**Kick-off: robot vacuum cleaner with charging dock**

Our customers want their floors cleaned while they are out. We need a household robot vacuum that sweeps and vacuums by itself, maps the rooms, also in the dark, and returns to its dock to charge. It is a middle-priced product, 50,000 a year.

**Room and mass**
- It passes and turns between chair legs 380 mm apart, flexible brushes not counted, and goes under furniture 110 mm off the floor.
- The dock takes at most 160 by 160 mm of floor and is 110 mm high.
- Robot and dock together weigh no more than 4.2 kg.

**Performance**
- 14.4 V battery, 50 W, 2 hours on a charge, recharged in 4 hours.
- It holds 0.2 kg of dirt.
- At least 2,400 Pa of suction at the fan.
- At least 0.25 m/s, and up ramps of 10 degrees.
- The cleaning head stays on the floor where a rug rises 4 mm under it.

**Use**
Hard floors and rugs, with dust, grit and hair. It bumps furniture all day and must neither mark it nor drive down the stairs. The owner empties it without turning it over, and clears hair from it without tools.

**Given**
The mains adapter is already chosen: 24 V, 1.2 A, with a 5.5 by 2.1 mm plug. The dock stands with its back flat against the wall.

**How we make things**
We are a home-appliance maker with our own plastics shop. Our tools may have sliding cores, but no collapsing or unscrewing ones. Final assembly is by hand, with screwdrivers and small presses.

## Design

**What the room allows**

The 380 mm gap matters most when the robot has to turn in it. A square front at that width, with the axle in the middle, swings its corners at 190 × √2 = 269 mm and gets stuck. A disc with its wheels on the diameter turns inside its own outline. I take 340 mm, and a rubbing bead adds 1 mm in front.

For a map in the dark a camera needs a lamp, while a laser scanner brings its own light. The scanner costs height: the rim is 80.6 mm high and the turret reaches 99. The 110 mm allows that, so I buy a triangulating scanner and put it in the centre. The turret cap stands on four posts about 2.5 mm wide, each shading the laser over about 7 degrees and, at another heading, the line sensor over at least as much. The robot's own movement has to fill those gaps.

A bin lifted out through the top would need a lid of its own in the deck. A drawer in the rear third needs none: it comes out with one hand, and its face is part of the outer wall. The battery lies in front, over the caster's side of the axle, with the main board above it. The roller sits just behind the axle, and the fan lies on the left, lower than the scanner.

**Energy**

Eight 18650 cells, four in series and two in parallel, hold 14.4 V × 5.2 Ah = 75 Wh. Four cells would give 37 Wh, or 45 minutes at 50 W. The motors' ratings add up to 26 (fan) + 12 (roller) + 8 (wheels) + 2.4 (side brushes) + 1.5 (scanner) = 49.9 W. At that draw the pack lasts 1.5 hours. Two hours need an average of 37 W, so the fan must run slower on hard floors.

**Wheels that hang down**

The wheels must follow hollows and show when the robot is lifted. A vertical slide would have to run freely while traction pulls at the tyre's contact, well below its guides. A swing arm needs only a pin. Its pivot lies 50 mm ahead of the axle, and 30 degrees of swing drop the wheel 26 mm. The arm is also the gear case.

Three spur stages give 44/12 × 46/12 × 52/12 = 61 to 1. A 4,900 rpm motor then turns the 70 mm tyre at 80 rpm, or 0.29 m/s. The motor's 7 mN m becomes 0.007 × 61 × 0.73 = 0.31 N m, or 8.9 N at each tyre. With 3.7 kg, dirt included, the 10 degree ramp takes 6.3 N against 17.8 N from both wheels.

At the last mesh the rated tooth load is 0.31 N m / 18.2 mm = 17 N, about 22 MPa in the nylon pinion. At stall it is about 62 MPa, near what nylon stands, so the driver limits the current to 1 A, two thirds of that at stall, which leaves about 41 MPa. Damp nylon yields at little more, so an endurance test with repeated jams has to settle the pinion's grade and the current limit. The 5 mm steel shaft carries half the robot's weight 11 mm from the middle of its nearer bush, which bends it with 16 MPa.

The arm's spring is stretched 36 mm at 0.23 N/mm. Over levers of 40 and 50 mm it presses the tyre down with 6.6 N. Full traction, 28 mm below the pivot, adds 5 N. A wheel that carries less than about 11.6 N would therefore lift its side of the body. I must weigh this on the first robot.

The motor's leads flex with the arm. I turn the motor so that its plug is 16 mm from the pivot, where it moves only 8 mm. A tie holds the leads on the can, and a slack loop runs to a clip in the chassis.

**The cleaning head**

A roller fixed to the body would leave the floor or jam on a rug. I hang roller, motor and gears on a frame that pivots ahead of the roller. Its stops allow 6 degrees up and 2 down. The roller's axis is 45.5 mm behind the pivot, so it rises 4.8 mm. A thin silicone bellows joins the moving frame to the fixed bin inlet.

A 9,500 rpm motor through 7.3 to 1 gives 1,300 rpm and 0.05 N m. The roller's drive end runs in a sealed ball bearing and a bronze bush, the other end in a ball bearing on a pin. Two finger latches free the guard, and the roller then lifts off its hexagonal drive. Two side brushes at 150 rpm sweep inward from the edge.

Hair winds round the side brushes and the caster's wheel too. Held by screws and a pressed axle, they could not be cleared without tools, so both snap in. Each brush drive ends in a split nylon stud. Bent 0.2 mm at 41 N/mm, each half presses with 8 N, and with 35 degree flanks and a friction of 0.3 the brush comes off at 2 × 8 × 1.27 = 20 N. The caster's wheel comes out downward with its axle, whose ends sit between four nylon fingers. Spread 0.1 mm at 60 N/mm, each finger presses with 6 N, and with slope and friction they let go at 4 × 6 × 0.53 = 13 N. The robot's weight only presses the axle in. It is 3 mm thick inside the wheel and 2 mm in its seats, so it cannot slide out sideways.

Air goes through the roller's throat, the bin, mesh, foam and HEPA filter, over a flat duct to the bought fan, and out through nine slots in the left flank. These slots open about 470 mm², against 826 mm² at the bin's outlet. Loss and noise there need measuring.

**Bumps and stairs**

The bumper covers the front half. It slides 4 mm and rocks 1.4 degrees each way, so one shell and two switches tell left from right. The switches trip after 1.3 mm. At 0.29 m/s the robot brings 0.16 J. The leaf spring takes only a tenth of that, so pins and the deck's nose stop the bumper, and the switches are never the stop.

Four infrared sensors look down. The front pair stands 25 mm ahead of the trailing caster's contact, which is 85 ms at full speed. After reversing, the caster points forward and only 6 mm, or 20 ms, are left, so the controller must start slowly until it has swung round. All four are ahead of the axle, so the robot may reverse only over ground it has just crossed.

**Meeting the dock**

Contacts on the front would sit on the moving bumper. I put two plated brass pads under the belly instead, beside the caster. The caster runs into a flared channel that guides the robot, and sprung bronze strips rise to the pads. A strip 7 mm wide lies fully on a flat of 19 mm up to 6 mm off centre. The channel leaves the caster's housing up to 8 mm to each side; the strip then still has 5 mm of its width on the flat. The socket looks out of the tower's end, so the back lies on the wall.

**Made by moulding**

At 50,000 a year nearly every stiff piece is injection moulded. Chassis, bottom cover, upper shell and bumper are PC-ABS for knocks; most inner pieces are ABS, the bin is smoked polycarbonate, and the gears are acetal and nylon. Main walls are 2.2 to 3 mm, light ones 1.5 to 2, mostly with 0.6 to 1 degree of draft. Slides form the flank slots, the bumper's windows, the barbs of the brush drives and the seats of the caster's axle. Thread-forming screws in plain holes avoid unscrewing cores. Tyres and roller blades are TPE moulded over their cores. Pads, contacts and leaf spring are stamped; the wheel shafts and gear pins are cold headed.

**Order of building**

Wheel arms, side drives, roller frame and duct are built first. The chassis takes sensors, caster and switches, then drives, wheels, fan, duct and main board. The brush frame goes in from below, and the bumper from the front. Battery, bottom cover, side brushes and bin follow. The upper shell comes down with the leads of scanner and keys hanging through a hatch; they are plugged in from above, and the top plate snaps on. For service, the side brushes pull off, eight screws free the bottom cover, and the pack unplugs from below.

**Check against the brief**

- Gap of 380 mm: met, 341 mm long and 344 mm in its turning circle.
- Height of 110 mm: met, 99 mm.
- Dock: met, 141.5 by 143 mm and 96 mm high, not counting the adapter's plug, which sticks out at one end.
- 4.2 kg: met on the mass budget, 3.67 kg.
- 14.4 V: met.
- 50 W: missed at full power; the motors' ratings alone use it up, with nothing left for the electronics. The controller has to hold the fan to 2,400 Pa, a limit that isn't in the model yet; there it takes 26 × (2,400 / 2,700)^1.5 = 22 W; whether the 4 W freed are enough has to be measured.
- 2 hours: missed at full power, 1.5 hours; to be tested with the fan slowed. Full power would take 50 × 2 / 14.4 = 6.9 Ah, and 4.6 hours to recharge at 1.5 A; will the buyer accept two hours with the fan slowed below 2,400 Pa?
- 4 hour charge: 5.2 Ah / 1.5 A = 3.5 hours plus the taper at the end; to be tested. The adapter has to give about 1.1 of its 1.2 A.
- 0.2 kg of dirt: the bin has about 0.4 litre under the filter. Grit fits; fluff fills it well before 0.2 kg. Missed for light dust. Roller and air duct leave no room for a bigger bin; does 0.2 kg of grit satisfy the buyer?
- 2,400 Pa: within the fan's rating of 2,700 Pa, but the limit needed for the 50 W leaves no margin; suction to be measured at that limit.
- 0.25 m/s: met, 0.29.
- Ramp of 10 degrees: met in drive force; grip to be tested, most of all at the ramp's foot, where the small roller under the bin takes load off the wheels.
- Rug of 4 mm: met, 4.8 mm at the roller.
- Stairs and marks on furniture: to be tested.
- Emptying upright: met.
- Clearing hair without tools: met. The main roller lifts out once its guard is unlatched, the side brushes pull off at about 20 N, and the caster's wheel at about 13 N. The hold of brushes and caster wheel on rugs has to be tested.
- Adapter and wall: met, with a 5.5 by 2.1 socket in the tower's end.
- Mapping in the dark, return to the dock, pick-up from hard floors and rugs: scanner, beacon sensor and brushes are drawn, but their working isn't shown; to be tested with the software.
- Assembly with screwdrivers and small presses: missed at three joints. Turret cap, duct lid and bin face are welded; they need snaps or screws, unless the buyer allows a welder on the line.
- Cost: not costed. The scanner and the many hand-driven screws are where I would look first.

design.py (build123d, millimetres) builds the pieces and their assembly, and ends with product, the parts list, where each made piece names the folder of its shop programs. Its other words: bodies: what moves as one, the first standing still; joins: how the copies of a body hold; joints: a tree, each at 0 in the pose drawn; stops: copies that meet at the end of a range; couples: gears, screws, belts and cables; followers: pushed along until they touch; rolls: how it runs on the floor; springs: their two ends; cables: drawn only; order: each copy with the way it comes from, and how far; show: about six seconds of the product at work; along: threaded on before the wire is fixed; bends: pressed aside as the other moves; limbs: a latch, tab or flap that bends as part of its piece; yearly: how many are made in a year; spec: the ratings, loads, sizes and flows of such a product; drives: what moves each axis; tools: tool points with their payload. Part 1 of 5:

FILE: design.py
"""Round laser-guided robot vacuum with its charging dock. The robot's front is +Y, its right side +X."""
import math
from functools import cache

from build123d import *


# Skin
BODY_R, SKIRT_Z, RIM_Z, LEAN = 170, 21, 80.6, 2
BELLY_Z, BELLY_R, BELLY_EDGE_R, BELLY_FRONT_R, BELLY_WALL = 10, 141, 167.6, 160, 2.5
GAP_FRONT_Y, GAP_REAR_Y = -6, -14
TRIM_R, TRIM_OUT_R = 160, 166.5
TRIM_GATE = (164.5, 1.6, 0.6)  # the gate under each arc of the trim; radius and depth of the dimple that takes its vestige
PLATE_R, PLATE_Z, PLATE_LIP, PLATE_TOP = 159.5, 77.6, (154, 78.7), 80.6
ISLAND_R, ISLAND_Y, ISLAND_Z, ISLAND_TOP = 55, (-2, 33), 80.1, 82
CONTOUR_R = (58, 60.5, 63, 66, 71, 77, 86, 99)
KEYS, KEY_R = ((-30, 60), (0, 68), (30, 60)), 7
TURRET_R, TURRET_TOP, CAP_Z, RING_R, RING_TOP = 34.5, 99, 90.3, 38, 82.5
BEAD_Z, BEAD_TOP, BEAD_R, BEAD_ANGLE = 29.5, 34.5, 171, 21
WINDOW, WINDOW_Z = (42, 16.5), 57
SIDE_WINDOW, SIDE_WINDOW_Z, SIDE_WINDOW_ANGLE = (15, 30), 49, 9.5
WINDOW_RIM, TRIM_CAP = (0.8, 0.5), 2  # width and depth of the step round the front window
WINDOW_FLANGE = 1.8
VENT_Z, VENT_H, VENT_ANGLES = (32, 40, 48, 56, 64), 2.4, ((14.5, 22.7), (23.6, 32.7), (33.7, 42.3))
STRIP_R, STRIP_TOP, STRIP_SCREW_R, STRIP_SCREW_ANGLES, SCALLOP_R = 161.5, 24.4, 165, (4.6, 34, 52.5, 79.5), 19
COVER_SCREWS = ((67.5, 120, 13), (67.5, 41, 13), (131.5, -48.5, 13), (105.5, -111.3, 18.5))  # x, y, height of the seat
PAD_AT, PAD, PAD_T, PEDESTAL = (44.5, 123), (21, 15), 0.46, (30.4, 25)
PAD_LEG, PAD_BEND_R = (6, 9), 0.5  # width and height of a pad's legs
CLIFF_R, CLIFF_ANGLES, CLIFF, CLIFF_Z, CLIFF_FLARE = 153, (27, 72), (26, 7), 16.5, 2.5
LABEL, LABEL_Y, LABEL_DEPTH = (96, 39), 29, 0.3
CLIFF_EAR = 17

# Mouldings
WALL, THIN, DRAFT, TALL_DRAFT = 2.2, 1.5, 1, 0.6
SHUT_OFF = 3.5  # the lean of edges along which the halves of a mould shut on each other
ROOT_R, THIN_ROOT_R = 1, 0.75  # inside corners, half the wall
BIG_PILOT, BIG_HOLE, BIG_BOSS = 2.3, 3.2, 6.4  # for 2.9 thread-forming screws
SMALL_PILOT, SMALL_HOLE, SMALL_BOSS = 1.7, 2.4, 5  # for 2.2 thread-forming screws
SWITCH_PILOT, SWITCH_BORE = 1.55, 2.05  # for the microswitches' 2.0 screws

# Chassis and upper shell
FLOOR_Z, FLOOR_TOP, FLOOR_R, FLOOR_REAR_R = 23.5, 26.5, 157, 166.8
DECK_Z, DECK_TOP, DECK_R = 74, 76.6, 155.5
HATCH, HATCH_Y = (40, 22), 93  # in the deck, over the sockets of scanner and keys
BAY_X, BAY_Y = 99.3, -77.3  # side and front of the bin's bay
BRUSH_BAY, PLATFORM_Z, PLATFORM_TOP = (101, -75.3, -10.8), 45, 47.3  # half width, rear, front
MOTOR_NOTCH_X = 40  # where the bay opens for the roller's motor
BATTERY, BATTERY_Y, BATTERY_Z, BATTERY_ROOF = (135, 38, 38), 79.3, 13, 52.4
BATTERY_PAD, BATTERY_PAD_X = (30, 10), 46
COUPLER, COUPLER_AT, COUPLER_SCREW, COUPLER_Z, COUPLER_PITCH = (13, 7), (41, 42), (41, 34.5), (14.5, 33), 3.96  # the battery's plug and socket
FOAM_PAD_T = 2
SHELL_TOWERS, TOWER_Z, SHELL_SEAT = ((84, 126), (151, -32), (109.5, -96)), 72.6, 75
SHELL_SOCKET, SHELL_HOLE = 9.1, 3.6  # wide enough for what two large mouldings differ by
PLATE_HOOKS, HOOK_Z = ((60, 135), (125, 76), (122, -84)), 69.4
BOARD_Z, BOARD_T, BOARD_POSTS = 60, 1.6, ((62, 66), (68, 108), (20, 132))
# Sockets along the main board's edges: x, y, the way each opens
SOCKETS = {
    **{name: (x, 59, -90) for name, x in (("left wheel", -77), ("fan", -13), ("bin switch", 9), ("speaker", 18), ("roller", 30), ("battery", 49), ("right wheel", 77))},
    **{f"{side} {name}": (s * 86, y, 90 - 90 * s) for side, s in (("right", 1), ("left", -1)) for name, y in (("drop switch", 73), ("wall sensor", 83), ("brush", 94), ("side cliff sensor", 105))},
    **{f"{side} {name}": (s * x, 138, 90) for side, s in (("right", 1), ("left", -1)) for name, x in (("front cliff sensor", 44), ("bump switch", 56))},
    "front sensor": (0, 138, 90), "pads": (32, 138, 90)}
HATCH_SOCKETS = {"scanner": (9, HATCH_Y), "keys": (-9, HATCH_Y)}  # these two open upward
KEY_SOCKET, DOCK_SOCKETS, DOCK_WIRE_HOLE = (-14, 76, 90), ((20, 12), (-20, 12)), (16, -12)
BOARD_OUTLINE = ((86, 59), (86, 116), (64, 138), (-64, 138), (-86, 116), (-86, 59))
KEY_BOARD, KEY_BOARD_Z, KEY_BOARD_T, KEY_SCREWS = (-42, 42, 50, 76), 69.5, 1.2, ((16, 56), (37, 71))
KEY_BAR, KEY_BAR_Z, KEY_ARM, KEY_STEM_Z, KEY_STROKE = (-34, 34, 43, 47), 76.3, 3, 75.95, 0.45
EYE_POST, EYE_Z = (19, 147), 49  # seat of the front sensor
SPEAKER_AT, SPEAKER_R = (131, -70), 14

# Bumper
BUMP_TRAVEL, BUMP_ROCK, BUMP_PINS, BUMP_PIN_R = 4, 1.4, ((72, 135), (155, 2)), 2  # it slides back and rocks each way
BUMP_RIB, BUMP_SWITCH, BUMP_SWITCH_Z = (72, 143.5), (66, 132.5), 31
LEAF_Y, LEAF_Z, LEAF_H, LEAF_T, LEAF_R = 153, 34.4, 8, 0.46, 2.8
LEAF_ROOT_X, LEAF_SWEEP, LEAF_ARM, LEAF_TIP_ANGLE, LEAF_TIP, LEAF_PRELOAD = 14, 3, 47, 38, 7, 4
LEAF_SEAT, LEAF_SCREW, LEAF_TAB = 31, (7, 146.8), (24, 142.5)

# Sealed long-stroke microswitch with a leaf lever, D2HW pattern, drawn about the line of its holes. From that line the
# lever's tip stands 11.5 when free, trips at 9.8 and can go on to 6.2.
SWITCH, SWITCH_FOOT, SWITCH_HOLE = (13.3, 7, 5.4), 1.7, 4.15  # case; from the holes to its foot, and to its middle
LEVER_AT, LEVER_L, LEVER_T, LEVER_FREE = (-5, 6), 13, 0.4, 11.5
BUMP_REACH, BIN_REACH = 11.1, 7.5  # where the bumper at rest and the seated bin hold their levers' tips

# Drive wheels. An arm's pieces are drawn about its pivot: x forward, y up, z outboard.
TYRE_R, TYRE_W, WHEEL_X, WHEEL_Y, LUGS, LUG_H = 35, 20, 116.5, -1, 24, 2
RIM_R = 30
SPOKES, SPOKE_T, SPOKE_TOP = 8, 1.2, 5
ARM_X, PIVOT_Y, PIVOT_Z, ARM_DROP = 127.5, 49, 28, 30
AXLE, ARM_MOTOR = (WHEEL_Y - PIVOT_Y, TYRE_R - PIVOT_Z), (-3.5, 23)
ARM_SCREWS, HORN, STOP_PEG, STOP_PEG_R = ((-62.3, 26.8), (-27, 26.6), (-10.5, -1.3)), (1, 40), (-18.5, 26.6), 2.5
PIVOT_D, PIVOT_TUBE, ARM_EAR_R = 3, 11.5, 3
CASE_H, LAYER_A, LAYER_B, FACE = 11.7, 1.9, 6.8, 4.5  # gear cases: height, the two layers of gears, their face
SPRING_X, SPRING_ANCHOR, ANCHOR_R, HORN_R = 134.5, (-22, 68), 2, 2.25
ARM_SPRING = dict(wire=0.6, outer=6, active_coils=35, free_length=32)  # 7 N at the tyre, so that weight keeps the arm on its stop at full traction
WELL_SCREWS, WELL_WALL, WELL_INNER_X = ((137, -30.5), (124, 67.5), (83, 55)), 1.8, 87.8
LEAD_D, LEAD_PITCH, LEAD_BEND, LEAD_LOOP = 1.3, 1.4, 4, 9  # the motor's three leads; their bend at its plug; how far their slack loop reaches past the tie
MOTOR_TIE, MOTOR_TIE_HEAD, MOTOR_TIE_Z = (2.5, 1), (4.5, 3.5), -23.5  # width and thickness of band and head; its place on the can
LEAD_CLIP, LEAD_CLIP_Y, LEAD_CLIP_TOP, LEAD_SLOT, LEAD_SLOT_Z = (3, 4.4), 41, 32, 1.1, 27  # the chassis' clip, whose slot grips the leads one above the other
DROP_SWITCH, DROP_BOARD_Z, DROP_EAR = (149.7, 14.6), 28.7, 9.6
SHAFT_D, SHAFT_GEAR_D, SHAFT_WHEEL_D, SHAFT_HEX, BUSH_SEAT, BUSH_L = 5, 6, 4.8, 3.8, 7.96, 3
SHAFT_Z = (-18, -11.5, -3.4, 1.7, 11.5, 14.5)  # tip, and the ends of hexagon, wheel's seat, journal, gear's seat and journal

# Gears: teeth, module, profile shift
PINION, FIRST_WHEEL = (12, 0.5, 0.3), (44, 0.5, -0.3)
FIRST_PINION, SECOND_WHEEL = (12, 0.6, 0.3), (46, 0.6, -0.3)
SECOND_PINION, AXLE_WHEEL = (12, 0.7, 0.3), (52, 0.7, -0.3)
IDLER, ROLLER_WHEEL = (38, 0.6, -0.3), (24, 0.6, 0.3)
BACKLASH, PIN_D, PIN_L, PIN_SEAT, PIN_BORE, KEEPER_R = 0.14, 2, 14, 1.98, 2.2, 1.5
PIN_SLOT = 0.15  # how far a slotted seat of a pin reaches each way
GEAR_WEB, GATE_R, GATE_RELIEF = 1.8, 4.2, (2.2, 0.45)  # a wheel's web; its gate, clear of the thrust hub; width and depth of the ring in which the vestige runs
# Faces of motors 370, 385 and 300: pitch and thread of the two screws, diameter and height of the spigot, shaft
MOTOR_FACES = {"Wheel": (17, 3, 6.4, 1.4, 2), "Roller": (16, 2.5, 10, 2.6, 2.3), "Side": (16, 2, 6.2, 1.4, 2)}
ROLLER_MOTOR_PAD = 1.2

# Side brushes. The drive is drawn about the brush's axis.
SIDE_AT, SIDE_R, SLEEVE_R, HUB_R, DISH_R, DISH_Z, DISH_HOLE_R = (104.5, 100), 80, 37, 12, 38, 18.4, 14.5
SLEEVE_ROOT_Z, SLEEVE_SLOPE, SIDE_ANGLES = 16.8, 14.5, (60, 141)
SIDE_PITCH, SIDE_CASE_R, SIDE_CASE_TOP, SIDE_FACE = 14, 13.3, 38.6, 3
SIDE_LAYERS, SIDE_EARS = (28.4, 31.8, 35.2), ((25.7, 25.7), (-11.7, 25.7), (25.7, -11.7))
SIDE_HEX, SIDE_HEX_Z, SIDE_JOURNAL_R = 5.5, (14.3, 19.5), 3.6
SIDE_STUD_R, SIDE_BARB_R, SIDE_SPLIT = 2.1, 2.4, 1.2  # the split stud onto which a brush snaps

# Main roller and its floating frame. The gear case is drawn with x forward, y up, z to the right.
ROLLER_Y, ROLLER_R, ROLLER_X, CORE_R, BOW = -34.5, 17, (-87.5, 83.5), 8.4, 3.2
MOUTH, GUARD, GUARD_Z, GUARD_TOP = (-88.5, 84, -54.5, -18), (100.3, -74, -11.8), 5, 7
WIRE_X, WIRE_Y, WIRE_Z, WIRE_D, FINGER = 28.5, (-15.8, -59.6), 3.9, 1, (31.1, 47, -71.5, -61.5)
SKID, SKID_AT = (5.5, 19.5), (95.3, -47)
SCOOP_AT, SCOOP_R = (35, -3.3), 14.6  # the hollow for a finger beside each latch
LATCH_T, LATCH_GAP, LATCH_TOP, LATCH_BARB = 1.2, 2.2, 17.2, (0.7, 1.2)  # the guard's hairpin latches; depth and width of their barbs
DRIVE_BEARING = (12, 18, 4)  # a 6701-2RS
CHAMBER, CHAMBER_TOP, CHAMBER_WALL = (-89, 85, -52.5, -16.5), 35.3, 1.8
FRAME_PIVOT, FRAME_FORKS, FRAME_TOE, CAP_SCREW = (11, 18), (-70, 33), 11.8, 6.8
FRAME_SAG, FRAME_FLOAT = 2, 6  # degrees below and above a level floor
ROLLER_MOTOR, ROLLER_CASE_SCREWS = (-0.5, 33), ((-59.5, 12.5), (-50.5, 39.8), (-36, 39.8))
ROLLER_LID_SCREWS = ((-47.5, 22), (-42, 45), (-20, 14.4))
THROAT, THROAT_Z, COLLAR_T = (80, 13), 28.5, 1.2
BELLOWS_T, BELLOWS_FOLD, BELLOWS_RIM = 0.6, (-62, -65.5, -69, 1.6), 4.6
INLET_GASKET, INLET_SEAT_Y = (1, 4.4), -79.45  # its edges, from those of the throat; the floor of its recess in the bin

# Caster
CASTER_Y, CASTER_R, CASTER_TRAIL, CASTER_WHEEL_R, CASTER_WHEEL_W = 130, 23, 9.5, 10, 18
FAIRING, FAIRING_Z, FAIRING_RIBS = ((11, -1), (7, 20.5)), 4.5, (-6, 0, 6)  # half width and place of its two ends; its underside
STEM_D, STEM_Z = 4, (22.6, 30, 31.2, 41.3, 43.6)  # foot, collar, journal, groove, top
CASTER_AXLE_L, TAIL_AXLE_L = 28, 18
CASTER_AXLE_D, CASTER_NECK = 3, 0.88  # the axle's thicker middle; half width of the necks through which its ends snap
CLIP_GROOVE = (3.2, 0.65)  # for a DIN 6799 clip of 3.2

# Bin
BIN_Y, BIN_X, BIN_REAR_X, BIN_R, BIN_SEAM, BIN_TOP, BIN_FACE_X = -78.3, 94.6, 98.7, 165.4, 56, 71.5, 109.3
BIN_LEDGE_Z, NOTCH = 19.3, (21, -149)
BUTTON, BUTTON_Z, BUTTON_TRAVEL = (34, 25), 52.5, 4.5
FACE_SEAM_X, LATCH_COVER, FLUTES_Y = 22.5, ((33, -144), (39, -166)), range(-84, -114, -5)
FLAP, FLAP_T, FLAP_TOP, FLAP_HINGE_Z, FLAP_SWING = (88, 24.5), 0.6, 43.7, 38.5, 70
STUD_X, STUD_Z, STUD_D, STUD_HEAD = (-34, 0, 34), 41.6, 2.2, 3.2
LID_Z, LID_ROOF, LID_PIVOT, LID_LUG_X, LID_SWING = 57, 69.7, (-75.4, 56.5), (70, 80, 80.3, 90.3), 100
LID_SEAL_T, LID_HEEL_R, LID_LEDGE, LID_CATCH = 1.5, 5.5, (20.55, -152.8, 58.2), (18.8, 20.3, 55.5, 61)  # ledge: edge, rear end, top; catch: from x to x, z to z
OUTLET, OUTLET_Z = (96, 8.6), 64.8
FILTER, FILTER_Y, FILTER_Z, FILTER_TOP = (112, 41), -102.5, 44, 60.2
LATCH_FLANGE, TONGUE_Y = (-164.8, -163.3), -165.7
LATCH_SPRING, LATCH_SPRING_Y = dict(wire=0.55, outer=7, active_coils=7, free_length=24), -159.5
TAIL_AT, TAIL_R, TAIL_W = (-140, 11.5), 6, 11

# Air
FAN_AT, FAN_R, FAN_Z, FAN_TOP, NOZZLE = (-53, 23), 32, 40, 56.3, (-85, -57, -12, 47.8)
DUCT_Z, DUCT_TOP, DUCT_LID_Z, DUCT_WALL, DUCT_Y = 58, 60, 70, 1.8, -76.9
DUCT_POSTS, DUCT_TOWERS = ((58, -64), (-67, -66)), ((-21, 47), (-94, 8))
CRADLE_R, CRADLE_TOP, CRADLE_SLOT, CRADLE_VENT_R = (22.6, 25.6), 38.3, 12, 19
BIN_SWITCH, BIN_SWITCH_Z = (36, -71.1), 50

# Scanner
SCANNER_R, SCANNER_Z, SCANNER_TOP, SCANNER_EAR_R, SCANNER_EAR_Z, SCANNER_MOTOR_X = 35, 62, 68, 41, 66, 47
HEAD_R, HEAD_TOP, HEAD_ANGLE = 29, 96, 228
BELT_Z, BELT_D, HEAD_PULLEY_R, MOTOR_PULLEY_R = 70.3, 1.6, 26, 3.7

# Dock, drawn about the middle of its tower with its ramp toward -Y
DOCK_AT, DOCK_TURN = (-49, 327), 7
TOWER, TOWER_TOP, RAMP_Y, RAMP_Z, RAMP_CORNER = (141, 52), 96, (-24, -117), (16, 6.5), 18
CHANNEL, CHANNEL_Z, CHANNEL_FLARE, CONTACT_Y, CONTACT_W = (25, -48), 3, 9, -78, 7
SHOE, SHOE_Z, RAMP_BEVEL = (11, 19), 8.4, 3.5
RUN_OUT, TOE_Z = (-101, 1.1), 0.3  # where the channel's floor begins to fall, and how low it ends; the underside of its toe
DOCK_Z, DOCK_WALL = 1, 2  # underside, on its feet
DOCK_TOWERS, DOCK_TOWER_TOP, DOCK_BOARD_POSTS, DOCK_BOARD_Z = (49, -9), 84, (30, 3), 60
DOCK_BOARD, SOLE_SCREWS, DOCK_FEET = (-40, 40, -20, 18), ((0, -8), (59, -40)), ((40, 12), (52, -100))
BEACON, NEAR_BEACON_Y, MASK_DEPTH, MASK_BAR = (3.5, 14), -14, 6, (2.75, -10)  # the beacons' leads; half width and place of the bar that shades them
CONTACT_T, CONTACT_Z, CONTACT_SCREW_Y, CONTACT_RISE, CONTACT_R = 0.4, 6.6, -44, 48, (1.5, 7)
JACK_AT, JACK_LUG_X, JACK_HOLE, PLUG_HOLE = (8, 30), 62, 8.2, 11.5  # the jack looks out of the tower's right end, so that the dock's back lies on the wall

SIDES = {"Right": 1, "Left": -1}
BELLY_SLOPE = (SKIRT_Z - BELLY_Z) / (BELLY_EDGE_R - BELLY_R)


# ---------------------------------------------------------------- sketches and features
def wall_r(z):
    """Radius of the leaning outer wall at a height."""
    return BODY_R - (z - SKIRT_Z) * math.tan(math.radians(LEAN))


def belly_z(r):
    """Height of the chamfered underside at a radius."""
    return BELLY_Z + max(r - BELLY_R, 0) * BELLY_SLOPE


def polar(r, angle, about=(0, 0)):
    return (about[0] + r * math.cos(math.radians(angle)), about[1] + r * math.sin(math.radians(angle)))


def bearing_of(a, b):
    return math.degrees(math.atan2(b[1] - a[1], b[0] - a[0]))


def turned_by(point, angle):
    return polar(math.hypot(*point), bearing_of((0, 0), point) + angle)


def both(*spots):
    """Each spot and its mirror image."""
    return [(s * x, *rest) for x, *rest in spots for s in (1, -1)]


def outline(*corners, r=0):
    """A polygon with corners of radius r; a third number gives a corner its own radius."""
    points = [c[:2] for c in corners]
    if sum(a[0] * b[1] - a[1] * b[0] for a, b in zip(points, points[1:] + points[:1])) < 0:
        points.reverse()
    with BuildSketch(mode=Mode.PRIVATE) as s:
        Polygon(*points, align=None)
        for x, y, *own in corners:
            if radius := own[0] if own else r:
                fillet(s.vertices().sort_by_distance((x, y, 0))[0], radius)
    return s.face()


def rect(x0, x1, y0, y1, r=0):
    with BuildSketch(mode=Mode.PRIVATE) as s:
        with Locations(((x0 + x1) / 2, (y0 + y1) / 2)):
            RectangleRounded(abs(x1 - x0), abs(y1 - y0), r) if r else Rectangle(abs(x1 - x0), abs(y1 - y0))
    return s.face()


def panel(size, at=(0, 0), r=0, grow=0):
    w, h = size[0] / 2 + grow, size[1] / 2 + grow
    return rect(at[0] - w, at[0] + w, at[1] - h, at[1] + h, r)


def disc(r, at=(0, 0)):
    with BuildSketch(mode=Mode.PRIVATE) as s:
        with Locations(tuple(at[:2])):
            Circle(r)
    return s.face()


def discs(r, spots):
    return [disc(r, at) for at in spots]


def hexagon(across_flats):
    return outline(*(polar(across_flats / math.sqrt(3), 60 * k) for k in range(6)))


def hull(*circles):
    """The taut outline round circles (x, y, r), listed anticlockwise."""
    normals = [bearing_of(a, b) - math.degrees(math.acos((a[2] - b[2]) / math.dist(a[:2], b[:2]))) for a, b in zip(circles, circles[1:] + circles[:1])]
    with BuildSketch(mode=Mode.PRIVATE) as s:
        with BuildLine():
            for k, c in enumerate(circles):
                come, go, following = normals[k - 1], normals[k], circles[(k + 1) % len(circles)]
                ThreePointArc(polar(c[2], come, c), polar(c[2], come + (go - come) % 360 / 2, c), polar(c[2], go, c))
                Line(polar(c[2], go, c), polar(following[2], go, following))
        make_face()
    return s.face()


def link(a, b, r):
    return hull((*a, r), (*b, r))


def stadium(size, at=(0, 0), grow=0):
    r = min(size) / 2
    dx, dy = size[0] / 2 - r, size[1] / 2 - r
    return link((at[0] - dx, at[1] - dy), (at[0] + dx, at[1] + dy), r + grow)


def combined(faces, less=(), within=None):
    """One sketch from several: their union, less some, trimmed to another."""
    with BuildSketch(mode=Mode.PRIVATE) as s:
        add(faces)
        if less:
            add(less, mode=Mode.SUBTRACT)
        if within:
            add(within, mode=Mode.INTERSECT)
    return s.face()


def prism(sketch, z0, z1, taper=0):
    """A sketch at z0 extruded to z1, where its draft has made it narrower."""
    solid = Solid.extrude(sketch.moved(Pos(0, 0, z0)), (0, 0, z1 - z0))
    if taper:
        sides = [f for f in solid.faces() if abs(f.normal_at().Z) < 0.5]
        solid = solid.draft(sides, Plane((0, 0, z0), z_dir=(0, 0, z1 - z0)), taper)
    return solid


# Sketch planes for features that run along X (drawn as y, z) and along Y (drawn as x, z; their z is -Y)
SIDEWAYS, ENDWAYS = Location(Plane.YZ), Location(Plane.XZ)


def across(sketch, x0, x1, taper=0):
    return prism(sketch, x0, x1, taper).moved(SIDEWAYS)


def along(sketch, y0, y1, taper=0):
    return prism(sketch, -y0, -y1, taper).moved(ENDWAYS)


def spun(*section, arc=360, start=0):
    """A section (radius, height), or a sketch of it, revolved about Z."""
    sketch = section[0] if len(section) == 1 else outline(*section)
    return Solid.revolve(sketch.moved(ENDWAYS), arc, Axis.Z).moved(Rot(0, 0, start))


def pad(sketches, z0, z1, taper=DRAFT, mode=Mode.ADD):
    add([prism(s, z0, z1, taper) for s in (sketches if isinstance(sketches, list) else [sketches])], mode=mode)


def pocket(sketches, z0, z1, taper=DRAFT):
    pad(sketches, z0, z1, taper, Mode.SUBTRACT)


def cut(*solids):
    add(list(solids), mode=Mode.SUBTRACT)


def holes(spots, d, z0, z1):
    pocket(discs(d / 2, spots), z0, z1, 0)


def core_pins(spots, d, mouth, end, taper=TALL_DRAFT):
    """What cores holes with a lead-in at their mouth; d holds half way down."""
    way, lean = math.copysign(1, end - mouth), abs(end - mouth) / 2 * math.tan(math.radians(taper))
    pin = spun((0, mouth - way * 0.01), (d / 2 + 0.3, mouth - way * 0.01), (d / 2 + lean, mouth + way * 0.4), (d / 2 - lean, end), (0, end))
    return [pin.moved(Pos(x, y, 0)) for x, y, *_ in spots]


def pilots(spots, d, mouth, end):
    cut(*core_pins(spots, d, mouth, end))


def bores(spots, d, mouth, end):
    """Seats for pins, bushes and shafts, without draft."""
    cut(*core_pins(spots, d, mouth, end, 0))


def edges_at(solid, z):
    return [e for e in solid.edges() if all(abs((e @ t).Z - z) < 0.001 for t in (0, 0.5, 1))]


def corners_of(room):
    """The edges at which the faces of a room meet at more than 40 degrees."""
    normals = {}
    for face in room.faces():
        for edge in face.edges():
            normals.setdefault(edge, []).append(face.normal_at(edge @ 0.5))
    return [edge for edge, (a, *others) in normals.items() if others and a.get_angle(others[0]) > 40]


def coved(room, z, radius=ROOT_R):
    """A room that meets its floor or roof, at a level, in a fillet."""
    return room.fillet(radius, edges_at(room, z))


def footed(sketch, z0, z1, taper=DRAFT, radius=ROOT_R):
    """A wall, rib or boss that runs out into its floor, at z0, in a fillet."""
    floor = prism(rect(-400, 400, -400, 400), z0, z0 - math.copysign(1, z1 - z0))
    joined = floor.fuse(prism(sketch, z0, z1, taper))
    return joined.fillet(radius, [e for e in edges_at(joined, z0) if e not in floor.edges()]) - floor


def ribs(sketches, z0, z1, taper=DRAFT, radius=ROOT_R, within=None):
    """Pads with filleted feet; the fillets end at the edge of the floor that is free for them."""
    trimmed = lambda rib, sketch: rib & prism(combined([within, sketch]), z0, z1) if within else rib
    add([trimmed(footed(s, z0, z1, taper, radius), s) for s in (sketches if isinstance(sketches, list) else [sketches])])


def towers(spots, foot, top, r=4.2, bore=2.3, head=8.5, within=None):
    """Screw posts on a floor, cored out from below up to their head."""
    slope = math.tan(math.radians(DRAFT))
    ribs(discs(r + (top - foot) * slope, spots), foot, top, within=within)
    pocket(discs(bore + (top - head - foot + 4) * slope, spots), foot - 4, top - head)


def teeth(gear):
    """Outline of a 20 degree involute spur gear, with a tooth on +X."""
    count, module, shift = gear
    pitch = module * count / 2
    base, tip, root = pitch * math.cos(math.radians(20)), pitch + module * (1 + shift), pitch - module * (1.25 - shift)
    involute = lambda r: math.tan(a := math.acos(min(base / r, 1))) - a
    thick = module * (math.pi / 2 + 2 * shift * math.tan(math.radians(20))) - BACKLASH / 2
    half = lambda r: math.degrees(thick / 2 / pitch + involute(pitch) - involute(r))
    foot = base if base - root > 0.2 else root
    flank = (foot, (foot + tip) / 2, tip)
    edges = []
    for k in range(count):
        a, b = 360 * k / count, 360 * (k + 1) / count
        edges += [Edge.make_three_point_arc(*(polar(r, a + way * half(r)) for r in flank)) for way in (-1, 1)]
        edges += [Edge.make_line(polar(tip, a - half(tip)), polar(tip, a + half(tip))), Edge.make_line(polar(root, a + half(root)), polar(root, b - half(root)))]
        if foot > root:
            edges += [Edge.make_line(polar(root, a + way * half(root)), polar(foot, a + way * half(root))) for way in (-1, 1)]
    return Face(Wire(edges))


def centres(a, b):
    return a[1] * (a[0] + b[0]) / 2


def meeting(a, ra, b, rb, side):
    """The point ra from a and rb from b, to the left (1) or right (-1) of the way from a to b."""
    d = math.dist(a, b)
    return polar(ra, bearing_of(a, b) + side * math.degrees(math.acos((ra * ra + d * d - rb * rb) / (2 * ra * d))), a)


def phases(spots, pairs):
    """The angle of each shaft of a train at which its teeth mesh with those of the shaft before."""
    angles = [0]
    for a, b, (driver, driven) in zip(spots, spots[1:], pairs):
        line = bearing_of(a, b)
        angles.append((line + 180 - (180 - (line - angles[-1]) * driver[0]) / driven[0]) % (360 / driven[0]))
    return angles


def flipped(part, plane=Plane.YZ):
    with BuildPart() as p:
        add(part.mirror(plane))
    return p.part


# The three gear trains, from motor to output
ARM_PAIRS = ((PINION, FIRST_WHEEL), (FIRST_PINION, SECOND_WHEEL), (SECOND_PINION, AXLE_WHEEL))
ARM_FIRST = polar(centres(*ARM_PAIRS[0]), 225, ARM_MOTOR)
ARM_SECOND = meeting(AXLE, centres(*ARM_PAIRS[2]), ARM_FIRST, centres(*ARM_PAIRS[1]), -1)
ARM_TRAIN, ARM_MOTOR_TURN = (ARM_MOTOR, ARM_FIRST, ARM_SECOND, AXLE), 135
SIDE_PAIRS = ((PINION, FIRST_WHEEL),) * 3
SIDE_TRAIN = ((0, SIDE_PITCH), (SIDE_PITCH, SIDE_PITCH), (SIDE_PITCH, 0), (0, 0))
ROLLER_PAIRS = ((PINION, FIRST_WHEEL), (FIRST_PINION, IDLER), (IDLER, ROLLER_WHEEL))
ROLLER_AXIS = (ROLLER_Y, ROLLER_R)
ROLLER_FIRST = polar(centres(*ROLLER_PAIRS[0]), 190, ROLLER_MOTOR)
ROLLER_IDLER = meeting(ROLLER_AXIS, centres(*ROLLER_PAIRS[2]), ROLLER_FIRST, centres(*ROLLER_PAIRS[1]), 1)
ROLLER_TRAIN, ROLLER_MOTOR_TURN = (ROLLER_MOTOR, ROLLER_FIRST, ROLLER_IDLER, ROLLER_AXIS), 100


def motor_screws(kind, at, turn):
    return [polar(MOTOR_FACES[kind][0] / 2, turn + a, at) for a in (0, 180)]


def cap_screws(x):
    return [(x, FRAME_PIVOT[0] + s * CAP_SCREW) for s in (1, -1)]


# Where the modules sit
def arm_place(side):
    return Location(Plane((side * ARM_X, PIVOT_Y, PIVOT_Z), x_dir=(0, side, 0), z_dir=(side, 0, 0)))


def side_place(side):
    return Pos(side * SIDE_AT[0], SIDE_AT[1], 0) * Rot(0, 0, 180 if side > 0 else 270)


def spot(place, x, y=0, z=0):
    return tuple((place * Pos(x, y, z)).position)


def heading(place, x=0, y=0, z=1):
    """A direction of a module, in the robot."""
    return tuple(round(b - a, 6) for a, b in zip(spot(place, 0), spot(place, x, y, z)))


CASE_PLACE = Pos(CHAMBER[1], 0, 0) * SIDEWAYS
DOCK_PLACE = Pos(*DOCK_AT, 0) * Rot(0, 0, DOCK_TURN)
SIDE_SCREWS = [spot(side_place(s), *ear)[:2] for s in SIDES.values() for ear in SIDE_EARS]
CLIFF_PLACES = [Pos(s * polar(CLIFF_R, a)[0], polar(CLIFF_R, a)[1], 0) * Rot(0, 0, 90 + s * a) for s in SIDES.values() for a in CLIFF_ANGLES]
CLIFF_SCREWS = [spot(place, CLIFF_EAR)[:2] for place in CLIFF_PLACES]
STRIP_SCREWS = both(*(polar(STRIP_SCREW_R, a) for a in STRIP_SCREW_ANGLES))
SCANNER_SCREWS = [polar(SCANNER_EAR_R, 45 + 90 * k) for k in range(4)]
TURRET_SCREWS = [polar(TURRET_R, 90 * k) for k in range(4)]
WALL_EYE_R, WALL_EYE, WALL_EYE_EAR = 157.7, (10, 6.4, 28), (-13.5, -4.5)
WALL_EYE_PLACES = [Pos(s * polar(WALL_EYE_R, SIDE_WINDOW_ANGLE)[0], polar(WALL_EYE_R, SIDE_WINDOW_ANGLE)[1], SIDE_WINDOW_Z) * Rot(0, 0, s * (SIDE_WINDOW_ANGLE - 90)) * Rot(0, 90 - 90 * s, 0) for s in SIDES.values()]
WALL_EYE_SCREWS = [spot(place, *WALL_EYE_EAR)[:2] for place in WALL_EYE_PLACES]
PEG_UP = (PIVOT_Y + STOP_PEG[0], PIVOT_Z + STOP_PEG[1])
PEG_DOWN = (PIVOT_Y + turned_by(STOP_PEG, ARM_DROP)[0], PIVOT_Z + turned_by(STOP_PEG, ARM_DROP)[1])
BUMP_PIVOT = (0, BUMP_PINS[0][1])
BUMP_PLACES = [Pos(s * BUMP_SWITCH[0], BUMP_SWITCH[1], BUMP_SWITCH_Z + SWITCH[2] / 2) * Rot(0, 90 - 90 * s, 0) for s in SIDES.values()]
BIN_SWITCH_PLACE = Pos(*BIN_SWITCH, BIN_SWITCH_Z + SWITCH[2] / 2) * Rot(0, 0, 180)
DROP_PLACES = [Pos(s * DROP_SWITCH[0], DROP_SWITCH[1], DROP_BOARD_Z + BOARD_T + SWITCH_FOOT) * SIDEWAYS for s in SIDES.values()]
BUMP_SCREWS = [spot(place, x)[:2] for place in BUMP_PLACES for x in (-SWITCH_HOLE, SWITCH_HOLE)]
BIN_SWITCH_SCREWS = [spot(BIN_SWITCH_PLACE, x)[:2] for x in (-SWITCH_HOLE, SWITCH_HOLE)]
DROP_SCREWS = both((DROP_SWITCH[0], DROP_SWITCH[1] - DROP_EAR))


# ---------------------------------------------------------------- skin
def rim_section(z0):
    """The leaning wall from z0 up, with its top edge and the seat of the trim."""
    return [(wall_r(z0), z0), (wall_r(RIM_Z), RIM_Z, 0.9), (TRIM_OUT_R + 0.1, RIM_Z), (TRIM_OUT_R, DECK_TOP)]


def vent_slots(side):
    """Each slot on a flank: its sketch, and whether it is open."""
    for z in VENT_Z:
        for column, (a, b) in enumerate(VENT_ANGLES):
            ends = [(polar(wall_r(z), -angle)[1] + way * VENT_H / 2, z) for angle, way in ((a, -1), (b, 1))]
            yield link(*ends, VENT_H / 2), z in VENT_Z[1:-1] if side < 0 else (z, column) == (VENT_Z[2], 1)


def cone(r_less, z0=0, z1=90):
    """All that lies so far inside the outer wall."""
    return spun((0, z0), (wall_r(z0) - r_less, z0), (wall_r(z1) - r_less, z1), (0, z1))


def rear_half():
    return across(outline((-200, 0), (GAP_REAR_Y - 0.8, 0), (GAP_REAR_Y, DECK_Z), (GAP_REAR_Y - 0.2, 90), (-200, 90)), -200, 200)


def front_half(less=0):
    y = GAP_FRONT_Y + less
    return across(outline((200, 0), (y + 0.3, 0), (y, BEAD_Z), (y + 0.65, 90), (200, 90)), -200, 200)


def bin_opening():
    return prism(rect(-BIN_FACE_X - 0.9, BIN_FACE_X + 0.9, -200, -100), SKIRT_Z - 1, BIN_TOP + 0.3, TALL_DRAFT)


@cache
def make_upper_shell():
    with BuildPart() as p:
        # Rear wall, cut off at the bumper's gaps and open for the bin
        for start, arc, root in ((180, 86, ROOT_R), (266, 8, 0), (274, 86, ROOT_R)):  # the latch's tongue bears in the corner of the middle part
            add(spun(*rim_section(SKIRT_Z), (DECK_R - 5, DECK_TOP), (DECK_R - 5, DECK_Z), (wall_r(DECK_Z) - WALL, DECK_Z, root), (BODY_R - WALL, SKIRT_Z), arc=arc, start=start))
        add([prism(rect(s * 162, s * 175, GAP_REAR_Y - 2.4, GAP_REAR_Y + 2), DECK_Z, SKIRT_Z, 0.5) & cone(1) for s in (1, -1)])
        add(rear_half(), mode=Mode.INTERSECT)
        cut(bin_opening())
        # Deck, with the ribs that carry the top plate and its own stiffening skirt
        pad(disc(DECK_R), DECK_Z, DECK_TOP, 0)
        pad(combined(disc(TRIM_R, (0, -BUMP_TRAVEL)), within=rect(-40, 40, 145, 170)), DECK_Z, DECK_TOP, 0)  # nose that stops the bumper's flange
        pad([combined(disc(r + 0.7), disc(r - 0.7)) for r in (152, 108, 80)], DECK_TOP, PLATE_Z, 0)
        pad([rect(45, 152, -0.7, 0.7).moved(Rot(0, 0, a)) for a in (0, 45, 135, 180, 240, 270, 300)], DECK_TOP, PLATE_Z, 0)
        pocket(discs(4.2, both(*SHELL_TOWERS)) + [panel((9, 12), at) for at in both(*PLATE_HOOKS)], DECK_TOP, PLATE_Z + 1, 0)
        skirt = ((DECK_R, DECK_Z), (DECK_R - 0.1, DECK_Z - 5), (DECK_R - 1.6, DECK_Z - 5), (DECK_R - 1.8, DECK_Z, THIN_ROOT_R), (DECK_R - 3, DECK_Z), (DECK_R - 2, DECK_Z + 1))
        add([spun(*skirt, arc=arc, start=start) for start, arc in ((32, 20), (61, 58), (128, 20))])
        pad([rect(x - 0.7, x + 0.7, -130, BAY_Y - 3) for x in (-70, -35, 35, 70)], DECK_Z, BIN_TOP + 0.3, 0)
        # Sockets on the chassis' towers; catches for the top plate
        pad(discs(5.8, both(*SHELL_TOWERS)), DECK_Z, TOWER_Z - 1.5, 0)
        bores(both(*SHELL_TOWERS), SHELL_SOCKET, TOWER_Z - 1.5, TOWER_Z)
        holes(both(*SHELL_TOWERS), 6.4, SHELL_SEAT, DECK_TOP)
        pad([panel((7.2, 12), (x - math.copysign(1.3, x), y)) for x, y in both(*PLATE_HOOKS)], DECK_Z, HOOK_Z)
        pocket([panel((3.56, 8.8), (x - math.copysign(1.6, x), y)) for x, y in both(*PLATE_HOOKS)], DECK_TOP, HOOK_Z, TALL_DRAFT)
        holes(both(*SHELL_TOWERS), SHELL_HOLE, TOWER_Z, DECK_TOP)
        # Scanner, turret and key board
        pad(discs(BIG_BOSS / 2 + 0.1, SCANNER_SCREWS), DECK_Z, SCANNER_EAR_Z)
        pilots(SCANNER_SCREWS, BIG_PILOT, SCANNER_EAR_Z, DECK_Z + 0.6)
        pad(discs(SMALL_BOSS / 2 + 0.1, both(*KEY_SCREWS)), DECK_Z, KEY_BOARD_Z + KEY_BOARD_T)
        pilots(both(*KEY_SCREWS), SMALL_PILOT, KEY_BOARD_Z + KEY_BOARD_T, PLATE_Z + 1)
        pocket([disc(HEAD_R + 1.5)] + discs(KEY_R + 0.6, KEYS) + key_arms(0.8) + discs(SMALL_HOLE / 2, TURRET_SCREWS), DECK_Z, PLATE_Z, 0)
        holes(TURRET_SCREWS, 4.6, DECK_Z, DECK_Z + 0.5)
        pocket(panel(HATCH, (0, HATCH_Y), 4), DECK_Z, DECK_TOP, 0)
        pocket(rect(KEY_BAR[0] - 0.2, KEY_BAR[1] + 0.2, KEY_BAR[2] - 0.2, KEY_BAR[3] + 0.2), KEY_BAR_Z, PLATE_Z, 0)
        pocket(disc(TRIM_GATE[1], (0, -TRIM_GATE[0])), DECK_TOP, DECK_TOP - TRIM_GATE[2], 0)
        # Slots of both flanks: the blind ones are grooves
        for side in SIDES.values():
            slots = [(across(sketch, side * 110, side * 175), is_open) for sketch, is_open in vent_slots(side)]
            cut(*(slot - cone(WALL + 0.5 if is_open else 0.7) for slot, is_open in slots))
    return p.part


def island(r):
    return link((0, ISLAND_Y[0]), (0, ISLAND_Y[1]), r)


@cache
def make_top_plate():
    with BuildPart() as p:
        add(spun((0, PLATE_Z), (PLATE_LIP[0] - 1, PLATE_Z), PLATE_LIP, (PLATE_R, PLATE_LIP[1]), (PLATE_R, PLATE_TOP, 1.2), (0, PLATE_TOP)))
        pocket([combined(island(r + 0.3), island(r - 0.3)) for r in CONTOUR_R], PLATE_TOP - 0.2, PLATE_TOP, 0)
        pocket(island(ISLAND_R + 0.2), ISLAND_Z, PLATE_TOP, 0)
        pocket([disc(RING_R + 0.5)] + discs(KEY_R + 1, KEYS), PLATE_Z, PLATE_TOP, 0)
        # Six snap hooks, whose ramps let go when the plate is prised up
        for x, y in both(*PLATE_HOOKS):
            hook = [(0, PLATE_Z), (0, HOOK_Z + 0.05), (0.6, HOOK_Z - 0.55), (0.6, HOOK_Z - 0.9), (-0.2, HOOK_Z - 2.3), (-0.95, HOOK_Z - 2.3), (-1.15, PLATE_Z)]
            add(along(outline(*((x + math.copysign(1, x) * dx, z) for dx, z in hook)), y - 4, y + 4) & prism(panel((20, 8), (x, y)), PLATE_Z, HOOK_Z - 3, DRAFT))
    return p.part


@cache
def make_key_panel():
    with BuildPart() as p:
        pad(island(ISLAND_R), ISLAND_Z, ISLAND_TOP, 0)
        chamfer(p.edges().group_by(Axis.Z)[-1], 1.2)
        pocket([disc(RING_R + 0.5)] + discs(KEY_R + 0.2, KEYS), ISLAND_Z, ISLAND_TOP, 0)
    return p.part


def key_arms(grow=0):
    return [rect(x - KEY_ARM / 2 - grow, x + KEY_ARM / 2 + grow, KEY_BAR[3], y) for x, y in KEYS]


@cache
def make_keys():
    """Three caps, each on a springy arm of one bar, with a stem down to its switch."""
    with BuildPart() as p:
        pad(combined([rect(*KEY_BAR, 1)] + key_arms()), KEY_BAR_Z, PLATE_Z - 0.05, 0)
        pad(discs(KEY_R - 0.1, KEYS), KEY_BAR_Z, ISLAND_TOP)
        chamfer(p.edges().group_by(Axis.Z)[-1], 0.3)
        pocket(discs(KEY_R - 1.5, KEYS), KEY_BAR_Z, ISLAND_TOP - THIN)
        pad(discs(1.3, KEYS), ISLAND_TOP - THIN, KEY_STEM_Z)
    return p.part


TRIM_TOP = ((TRIM_OUT_R - 0.6, RIM_Z), (TRIM_R + 3.7, 78.3, 3), (TRIM_R + 0.05, 77.9), (TRIM_R, DECK_TOP))


def trim(half):
    with BuildPart() as p:
        add(spun((TRIM_OUT_R - 0.05, DECK_TOP), (TRIM_OUT_R - 0.15, RIM_Z), *TRIM_TOP))
        add(half, mode=Mode.INTERSECT)
    return p.part


@cache
def make_front_trim():
    return trim(front_half(TRIM_CAP + 0.1))


@cache
def make_rear_trim():
    return trim(rear_half())

@cache
def make_turret_ring():
    with BuildPart() as p:
        add(spun((HEAD_R + 1.5, DECK_TOP), (HEAD_R + 3.4, DECK_TOP), (HEAD_R + 3.5, RING_TOP - 1.8), (RING_R - 1.8, RING_TOP - 1.8), (RING_R - 1.7, DECK_TOP), (RING_R, DECK_TOP), (RING_R - 0.1, RING_TOP, 1), (HEAD_R + 1.6, RING_TOP)))
        pad(discs(SMALL_BOSS / 2, TURRET_SCREWS), RING_TOP - 1, DECK_TOP)
        with PolarLocations(0, 4):
            pad(rect(HEAD_R + 1.7, TURRET_R - 0.3, -1.3, 1.3, 0.6), RING_TOP, CAP_Z)
            add(across(outline((-2.8, RING_TOP), (2.8, RING_TOP), (1.7, RING_TOP + 0.6), (1, RING_TOP + 2.2), (-1, RING_TOP + 2.2), (-1.7, RING_TOP + 0.6)), HEAD_R + 2.2, TURRET_R - 0.8))
            pad(rect(HEAD_R + 1.85, TURRET_R - 2.05, -1.1, 1.1), CAP_Z, TURRET_TOP - 2, 0.5)
        pilots(TURRET_SCREWS, SMALL_PILOT, DECK_TOP, RING_TOP - 1)
    return p.part


@cache
def make_turret_cap():
    with BuildPart() as p:
        add(spun((TURRET_R, CAP_Z), (TURRET_R - 0.1, TURRET_TOP - 1.8), (TURRET_R - 1.9, TURRET_TOP), (0, TURRET_TOP), (0, TURRET_TOP - 2), (TURRET_R - 2.1, TURRET_TOP - 2, 0.3), (TURRET_R - 1.9, CAP_Z)))
    return p.part


def boss_window(angle, grow=0):
    """The room over a screw boss of the bumper, which the mould reaches through the flange."""
    top, floor = DECK_TOP + 1, STRIP_TOP + 7 - grow
    flanks = prism(rect(155, 180, -BOSS_RIB, BOSS_RIB), top, floor, SHUT_OFF)
    return (flanks & prism(rect(150, wall_r(DECK_Z) - WALL - 0.2 + grow, -20, 20), top, floor, 0.5)).moved(Rot(0, 0, angle))


BOSS_RIB = 5.7  # half width, at its top, of the rib that runs down to a boss
BOSS_ANGLES = [a for angle in STRIP_SCREW_ANGLES for a in (angle, 180 - angle)]
WINDOW_TURNS = (90 - SIDE_WINDOW_ANGLE, SIDE_WINDOW_ANGLE - 90)
SIDE_WINDOW_AT = (polar(wall_r(SIDE_WINDOW_Z) - WALL + 0.3, SIDE_WINDOW_ANGLE)[1], SIDE_WINDOW_Z)


def striker(x, y):
    """A rib of the bumper, with the strip of wall into which it is filleted."""
    top, foot = DECK_Z + 0.2, BUMP_SWITCH_Z + 0.5
    wall = prism(rect(x - 5, x + 5, y - 5, 175), top, foot) - cone(WALL - 0.05)
    rib = ((prism(rect(x - 1.1, x + 1.1, y - 0.3, 175), top, foot, 0.5) + wall) & cone(1)).solid()
    return rib.fillet(1.2 * ROOT_R, [e for e in corners_of(rib) if e.length > 40 and abs((e @ 0.5).X - x) < 2 and (e @ 0.5).Y > y + 1])


@cache
def make_bumper():
    with BuildPart() as p:
        add(spun((wall_r(BEAD_Z) - 0.1, STRIP_TOP), *rim_section(BEAD_Z), (TRIM_R, DECK_TOP), (TRIM_R, DECK_Z + 0.2), (wall_r(DECK_Z) - WALL, DECK_Z + 0.2, ROOT_R), (wall_r(STRIP_TOP) - WALL, STRIP_TOP), arc=200, start=-10))
        add(spun((TRIM_OUT_R + 0.5, DECK_TOP), (TRIM_OUT_R + 0.5, RIM_Z), *TRIM_TOP) - prism(rect(-200, 200, GAP_FRONT_Y + TRIM_CAP + 0.45, 200), RIM_Z + 1, DECK_Z, 0.5))  # caps at the ends of the trim
        add(front_half(), mode=Mode.INTERSECT)
        add(spun((BODY_R - 1, BEAD_Z), (BEAD_R, BEAD_Z), (BEAD_R - 0.1, BEAD_TOP, 1), (BODY_R - 1, BEAD_TOP), arc=180 - 2 * BEAD_ANGLE, start=BEAD_ANGLE))
        # Bosses for the strip; ribs that strike the switches
        column = prism(rect(STRIP_SCREW_R - BOSS_RIB, 180, -BOSS_RIB, BOSS_RIB, BOSS_RIB - 1), DECK_TOP + 1, STRIP_TOP, SHUT_OFF) & cone(1, 0, DECK_Z + 0.2)
        add([column.moved(Rot(0, 0, a)) for a in BOSS_ANGLES])
        cut(*(boss_window(a) for a in BOSS_ANGLES))
        pilots(STRIP_SCREWS, SMALL_PILOT, STRIP_TOP, STRIP_TOP + 5.8)
        add([striker(x, y) for x, y in both(BUMP_RIB)])
        pocket(disc(TRIM_GATE[1], (0, TRIM_GATE[0])), DECK_TOP, DECK_TOP - TRIM_GATE[2], 0)
        cut(along(stadium(WINDOW, (0, WINDOW_Z)), 160, 175), along(stadium(WINDOW, (0, WINDOW_Z), WINDOW_RIM[0]), 160, 175) - cone(WINDOW_RIM[1]))
        cut(*(across(stadium(SIDE_WINDOW, SIDE_WINDOW_AT), s * 155, s * 175) for s in (1, -1)))
    return p.part


def window(size, z, sunk):
    """A dark pane, so far under the bumper's face, with a flange behind the wall."""
    with BuildPart() as p:
        add((along(stadium(size, (0, z), WINDOW_FLANGE), 155, 175) & cone(WALL)) - cone(WALL + 1.1))
        add((along(stadium(size, (0, z), -0.1), 155, 175) & cone(sunk)) - cone(WALL + 0.5))
    return p.part


@cache
def make_front_window():
    return window(WINDOW, WINDOW_Z, WINDOW_RIM[1])


@cache
def make_side_window():
    return window(SIDE_WINDOW, SIDE_WINDOW_Z, 1.7)


def rocked(pin, way):
    """Where a pin of the chassis stands in the bumper, which is half way back and rocked to one side."""
    x, y = turned_by((pin[0], pin[1] - BUMP_PIVOT[1] + BUMP_TRAVEL / 2), way * BUMP_ROCK)
    return x, y + BUMP_PIVOT[1]


@cache
def make_bumper_strip():
    with BuildPart() as p:
        add(spun((STRIP_R, SKIRT_Z), (wall_r(BEAD_Z) - 0.2, SKIRT_Z, 1.5), (wall_r(BEAD_Z) - 0.1, STRIP_TOP), (STRIP_R - 0.06, STRIP_TOP), arc=200, start=-10))
        add(front_half(), mode=Mode.INTERSECT)
        pocket(discs(SCALLOP_R, both(SIDE_AT)), SKIRT_Z, STRIP_TOP)
        # Tabs that ride on the chassis' pins. A touch on one flank swings the bumper about the far front pin, on whose inboard
        # side the slot is close, and so drives the near rib back; the windows of the side tabs end that swing
        (fx, fy), (sx, sy), r = *BUMP_PINS, BUMP_PIN_R
        tabs = [rect(fx - 4.5, fx + 4.9, fy - 4.5, 147.5), rect(sx - 7.4, 163, sy - 4.5, sy + 10.4, 1)]
        slots = [rect(fx - r - 0.25, fx + r + 0.65, fy - r, fy + BUMP_TRAVEL + r, 1.5), hull((*rocked((sx, sy), -1), r), (sx, sy, r + 0.5), (*rocked((sx, sy), 1), r), (sx, sy + BUMP_TRAVEL, r + 0.5))]
        pad(tabs + [tab.mirror(Plane.YZ) for tab in tabs], SKIRT_Z, FLOOR_Z - 0.25, 0)
        pocket(slots + [slot.mirror(Plane.YZ) for slot in slots], SKIRT_Z, FLOOR_Z, 0)
        holes(STRIP_SCREWS, 4.6, SKIRT_Z, STRIP_TOP - 1.5)
        holes(STRIP_SCREWS, SMALL_HOLE, SKIRT_Z, STRIP_TOP)
    return p.part


def belly(lift, edge_r=BELLY_EDGE_R + 5, top=40):
    """All above the underside, raised by lift."""
    return spun((0, BELLY_Z + lift), (BELLY_R - lift * 0.2, BELLY_Z + lift), (edge_r, belly_z(edge_r) + lift * 1.083), (edge_r, top), (0, top))


def dish(at, lift):
    """The hollow round a side brush."""
    slope = (DISH_Z - BELLY_Z) / (DISH_R - DISH_HOLE_R)
    return spun((0, BELLY_Z - 1), (DISH_R + (1 + lift) / slope, BELLY_Z - 1), (DISH_HOLE_R, DISH_Z + lift), (0, DISH_Z + lift)).moved(Pos(*at, 0))


def wheel_well(side, rear, front, tube_x):
    """The opening for a tyre and its arm."""
    inner, step, outer = WHEEL_X - TYRE_W / 2 - 1.7, ARM_X + 0.7, ARM_X + 16.2
    return outline(*((side * x, y) for x, y in ((inner, -37.6), (step, -37.6), (step, rear), (outer, rear), (outer, front), (tube_x, front), (tube_x, 39), (inner, 39))), r=1.5)


def bin_plan(grow=0):
    return outline(*((s * (x + grow), y) for s, way in ((1, 1), (-1, -1)) for x, y in ((BIN_X, BIN_Y + grow), (BIN_REAR_X, -130), (BIN_REAR_X, -190))[::way]))


def guard_plan(grow=0):
    x, rear, front = GUARD[0] + grow, GUARD[1] - grow, GUARD[2] + grow
    return outline((x, front), (-x, front), (-x, rear + 3), (-85 - grow, rear + 3), (-85 - grow, rear), (85 + grow, rear), (85 + grow, rear + 3), (x, rear + 3), r=0.8)


def cliff_mouth(grow, reach):
    """A cliff sensor's window, which flares toward the cover's edge; -Y is outward."""
    x, y = CLIFF[0] / 2 + grow, CLIFF[1] / 2
    return outline((x, y + grow, 1 + grow), (-x, y + grow, 1 + grow), (-x, 1 - y), (-x - CLIFF_FLARE, -y - 2), (-x - CLIFF_FLARE, -reach), (x + CLIFF_FLARE, -reach), (x + CLIFF_FLARE, -y - 2), (x, 1 - y))


@cache
def make_bottom_cover():
    with BuildPart() as p:
        add(belly(0, BELLY_EDGE_R, FLOOR_Z))
        pad(combined([disc(BELLY_FRONT_R), rect(-200, 200, -200, GAP_REAR_Y - 2.6)]), 0, 40, 0, Mode.INTERSECT)
        cut(*(dish(at, 0) for at in both(SIDE_AT)))
        cut(belly(BELLY_WALL, BELLY_EDGE_R - 1.8) - [dish(at, 2.1) for at in both(SIDE_AT)])
        # Upstands: round the caster, under the bin's rails, the bellows and the bumper's tabs; ribs under the battery
        inside = belly(1)
        add(prism(disc(CASTER_R + 2.9, (0, CASTER_Y)), BELLY_Z, SKIRT_Z - 0.5, DRAFT) & inside)
        add([prism(outline((s * (BIN_X - 1), BAY_Y + 2), (s * (BIN_X + 2.6), BAY_Y + 2), (s * (BIN_REAR_X + 2.8), -127), (s * (BIN_REAR_X - 1), -127)), BELLY_Z, SKIRT_Z - 0.2, DRAFT) & inside for s in (1, -1)])
        pad(rect(-BIN_X, BIN_X, BAY_Y, BAY_Y + 2.2), BELLY_Z + 1, THROAT_Z - THROAT[1] / 2 - COLLAR_T - BELLOWS_T, 0.5)
        add([prism(rect(x + dx - 0.8, x + dx + 0.8, y - 6, y + ahead), BELLY_Z, SKIRT_Z - 0.15, DRAFT) & inside for pin, ahead in zip(BUMP_PINS, (3, 11)) for x, y in both(pin) for dx in [-math.copysign(3.4, x)]])
        pad([rect(x - 0.7, x + 0.7, BATTERY_Y - 17, BATTERY_Y + 17) for x in (-54, -18, 18, 54)], BELLY_Z + 1, BATTERY_Z, 0)
        for x, y, seat in both(*COVER_SCREWS):
            add(prism(disc(5, (x, y)), BELLY_Z, seat + 1.8, DRAFT) & inside)
            pocket(disc(3.3, (x, y)), BELLY_Z - 1, seat)
        holes(both(*COVER_SCREWS), BIG_HOLE, 0, 30)
        # Openings
        pocket([bin_plan(0.5), guard_plan(1.1), disc(CASTER_R + 1, (0, CASTER_Y))], FLOOR_Z + 1, BELLY_Z - 1, 0.5)
        pocket(combined(rect(-BIN_FACE_X - 0.6, BIN_FACE_X + 0.6, -200, -100), disc(162.5)), 0, 40, 0)
        pocket(rect(-BAY_X - 3, BAY_X + 3, -200, -100), SKIRT_Z - 0.2, 40, 0)
        pocket([wheel_well(s, -21, 50.3, 123.5) for s in (1, -1)] + discs(DISH_HOLE_R, both(SIDE_AT)), 0, 40, 0)
        pocket([panel(PEDESTAL, at, 6.3, 0.3) for at in both(PAD_AT)] + [cliff_mouth(0.3, 12).moved(Rot(0, 0, 90 - s * (90 - a)) * Pos(CLIFF_R, 0) * Rot(0, 0, 90)) for s in (1, -1) for a in CLIFF_ANGLES], 0, 40, 0)
        pocket(panel(LABEL, (0, LABEL_Y), 3), BELLY_Z, BELLY_Z + LABEL_DEPTH, 0)
    return p.part


# ---------------------------------------------------------------- chassis
def brush_room():
    x, rear, front = BRUSH_BAY
    return coved(prism(rect(-x, x, rear, front, 2), FLOOR_Z, PLATFORM_Z, DRAFT), PLATFORM_Z, ROOT_R)


def motor_notch():
    """The lower half's share of the notch for the roller's motor: the halves meet on a slant through the wall."""
    x, _, front = BRUSH_BAY
    slant = outline((front - 4, FLOOR_Z), (front + 1.2, FLOOR_Z), (front + 1.2 - (PLATFORM_Z - FLOOR_Z) * math.tan(math.radians(SHUT_OFF + 1)), PLATFORM_Z), (front - 4, PLATFORM_Z))
    return across(slant, 0, x + 1) & prism(rect(MOTOR_NOTCH_X - 0.5, x, front - 5, front + 5), FLOOR_Z, PLATFORM_Z, DRAFT)


def bellows_notch():
    x, z = (size / 2 + COLLAR_T + BELLOWS_T for size in THROAT)
    top, r = THROAT_Z + z, 1 + COLLAR_T + BELLOWS_T
    lean = (top - FLOOR_Z) * math.tan(math.radians(SHUT_OFF))
    arch = outline((-x - lean, FLOOR_Z), (x + lean, FLOOR_Z), (x, top, r), (-x, top, r))
    return along(arch, BAY_Y - 2, BAY_Y + 4) & across(outline((BAY_Y - lean, FLOOR_Z), (BAY_Y + 5, FLOOR_Z), (BAY_Y + 5, top), (BAY_Y, top)), -2 * x, 2 * x)


def battery_room():
    return coved(prism(panel(BATTERY, (0, BATTERY_Y), 2, 0.9), FLOOR_Z, BATTERY_ROOF, DRAFT), BATTERY_ROOF, ROOT_R)


def caster_room():
    return prism(disc(5.3, (0, CASTER_Y)), FLOOR_Z, STEM_Z[2], DRAFT)


def pedestal_room(at):
    bottom = BELLY_Z + PAD_T + 2.4
    return coved(prism(panel(PEDESTAL, at, 4, -2), FLOOR_TOP, bottom, DRAFT), bottom)


def pad_slots(at):
    return [panel((PAD_T + 0.6, PAD_LEG[0] + 0.3), (at[0] + way * (PAD[0] - PAD_T) / 2, at[1])) for way in (1, -1)]
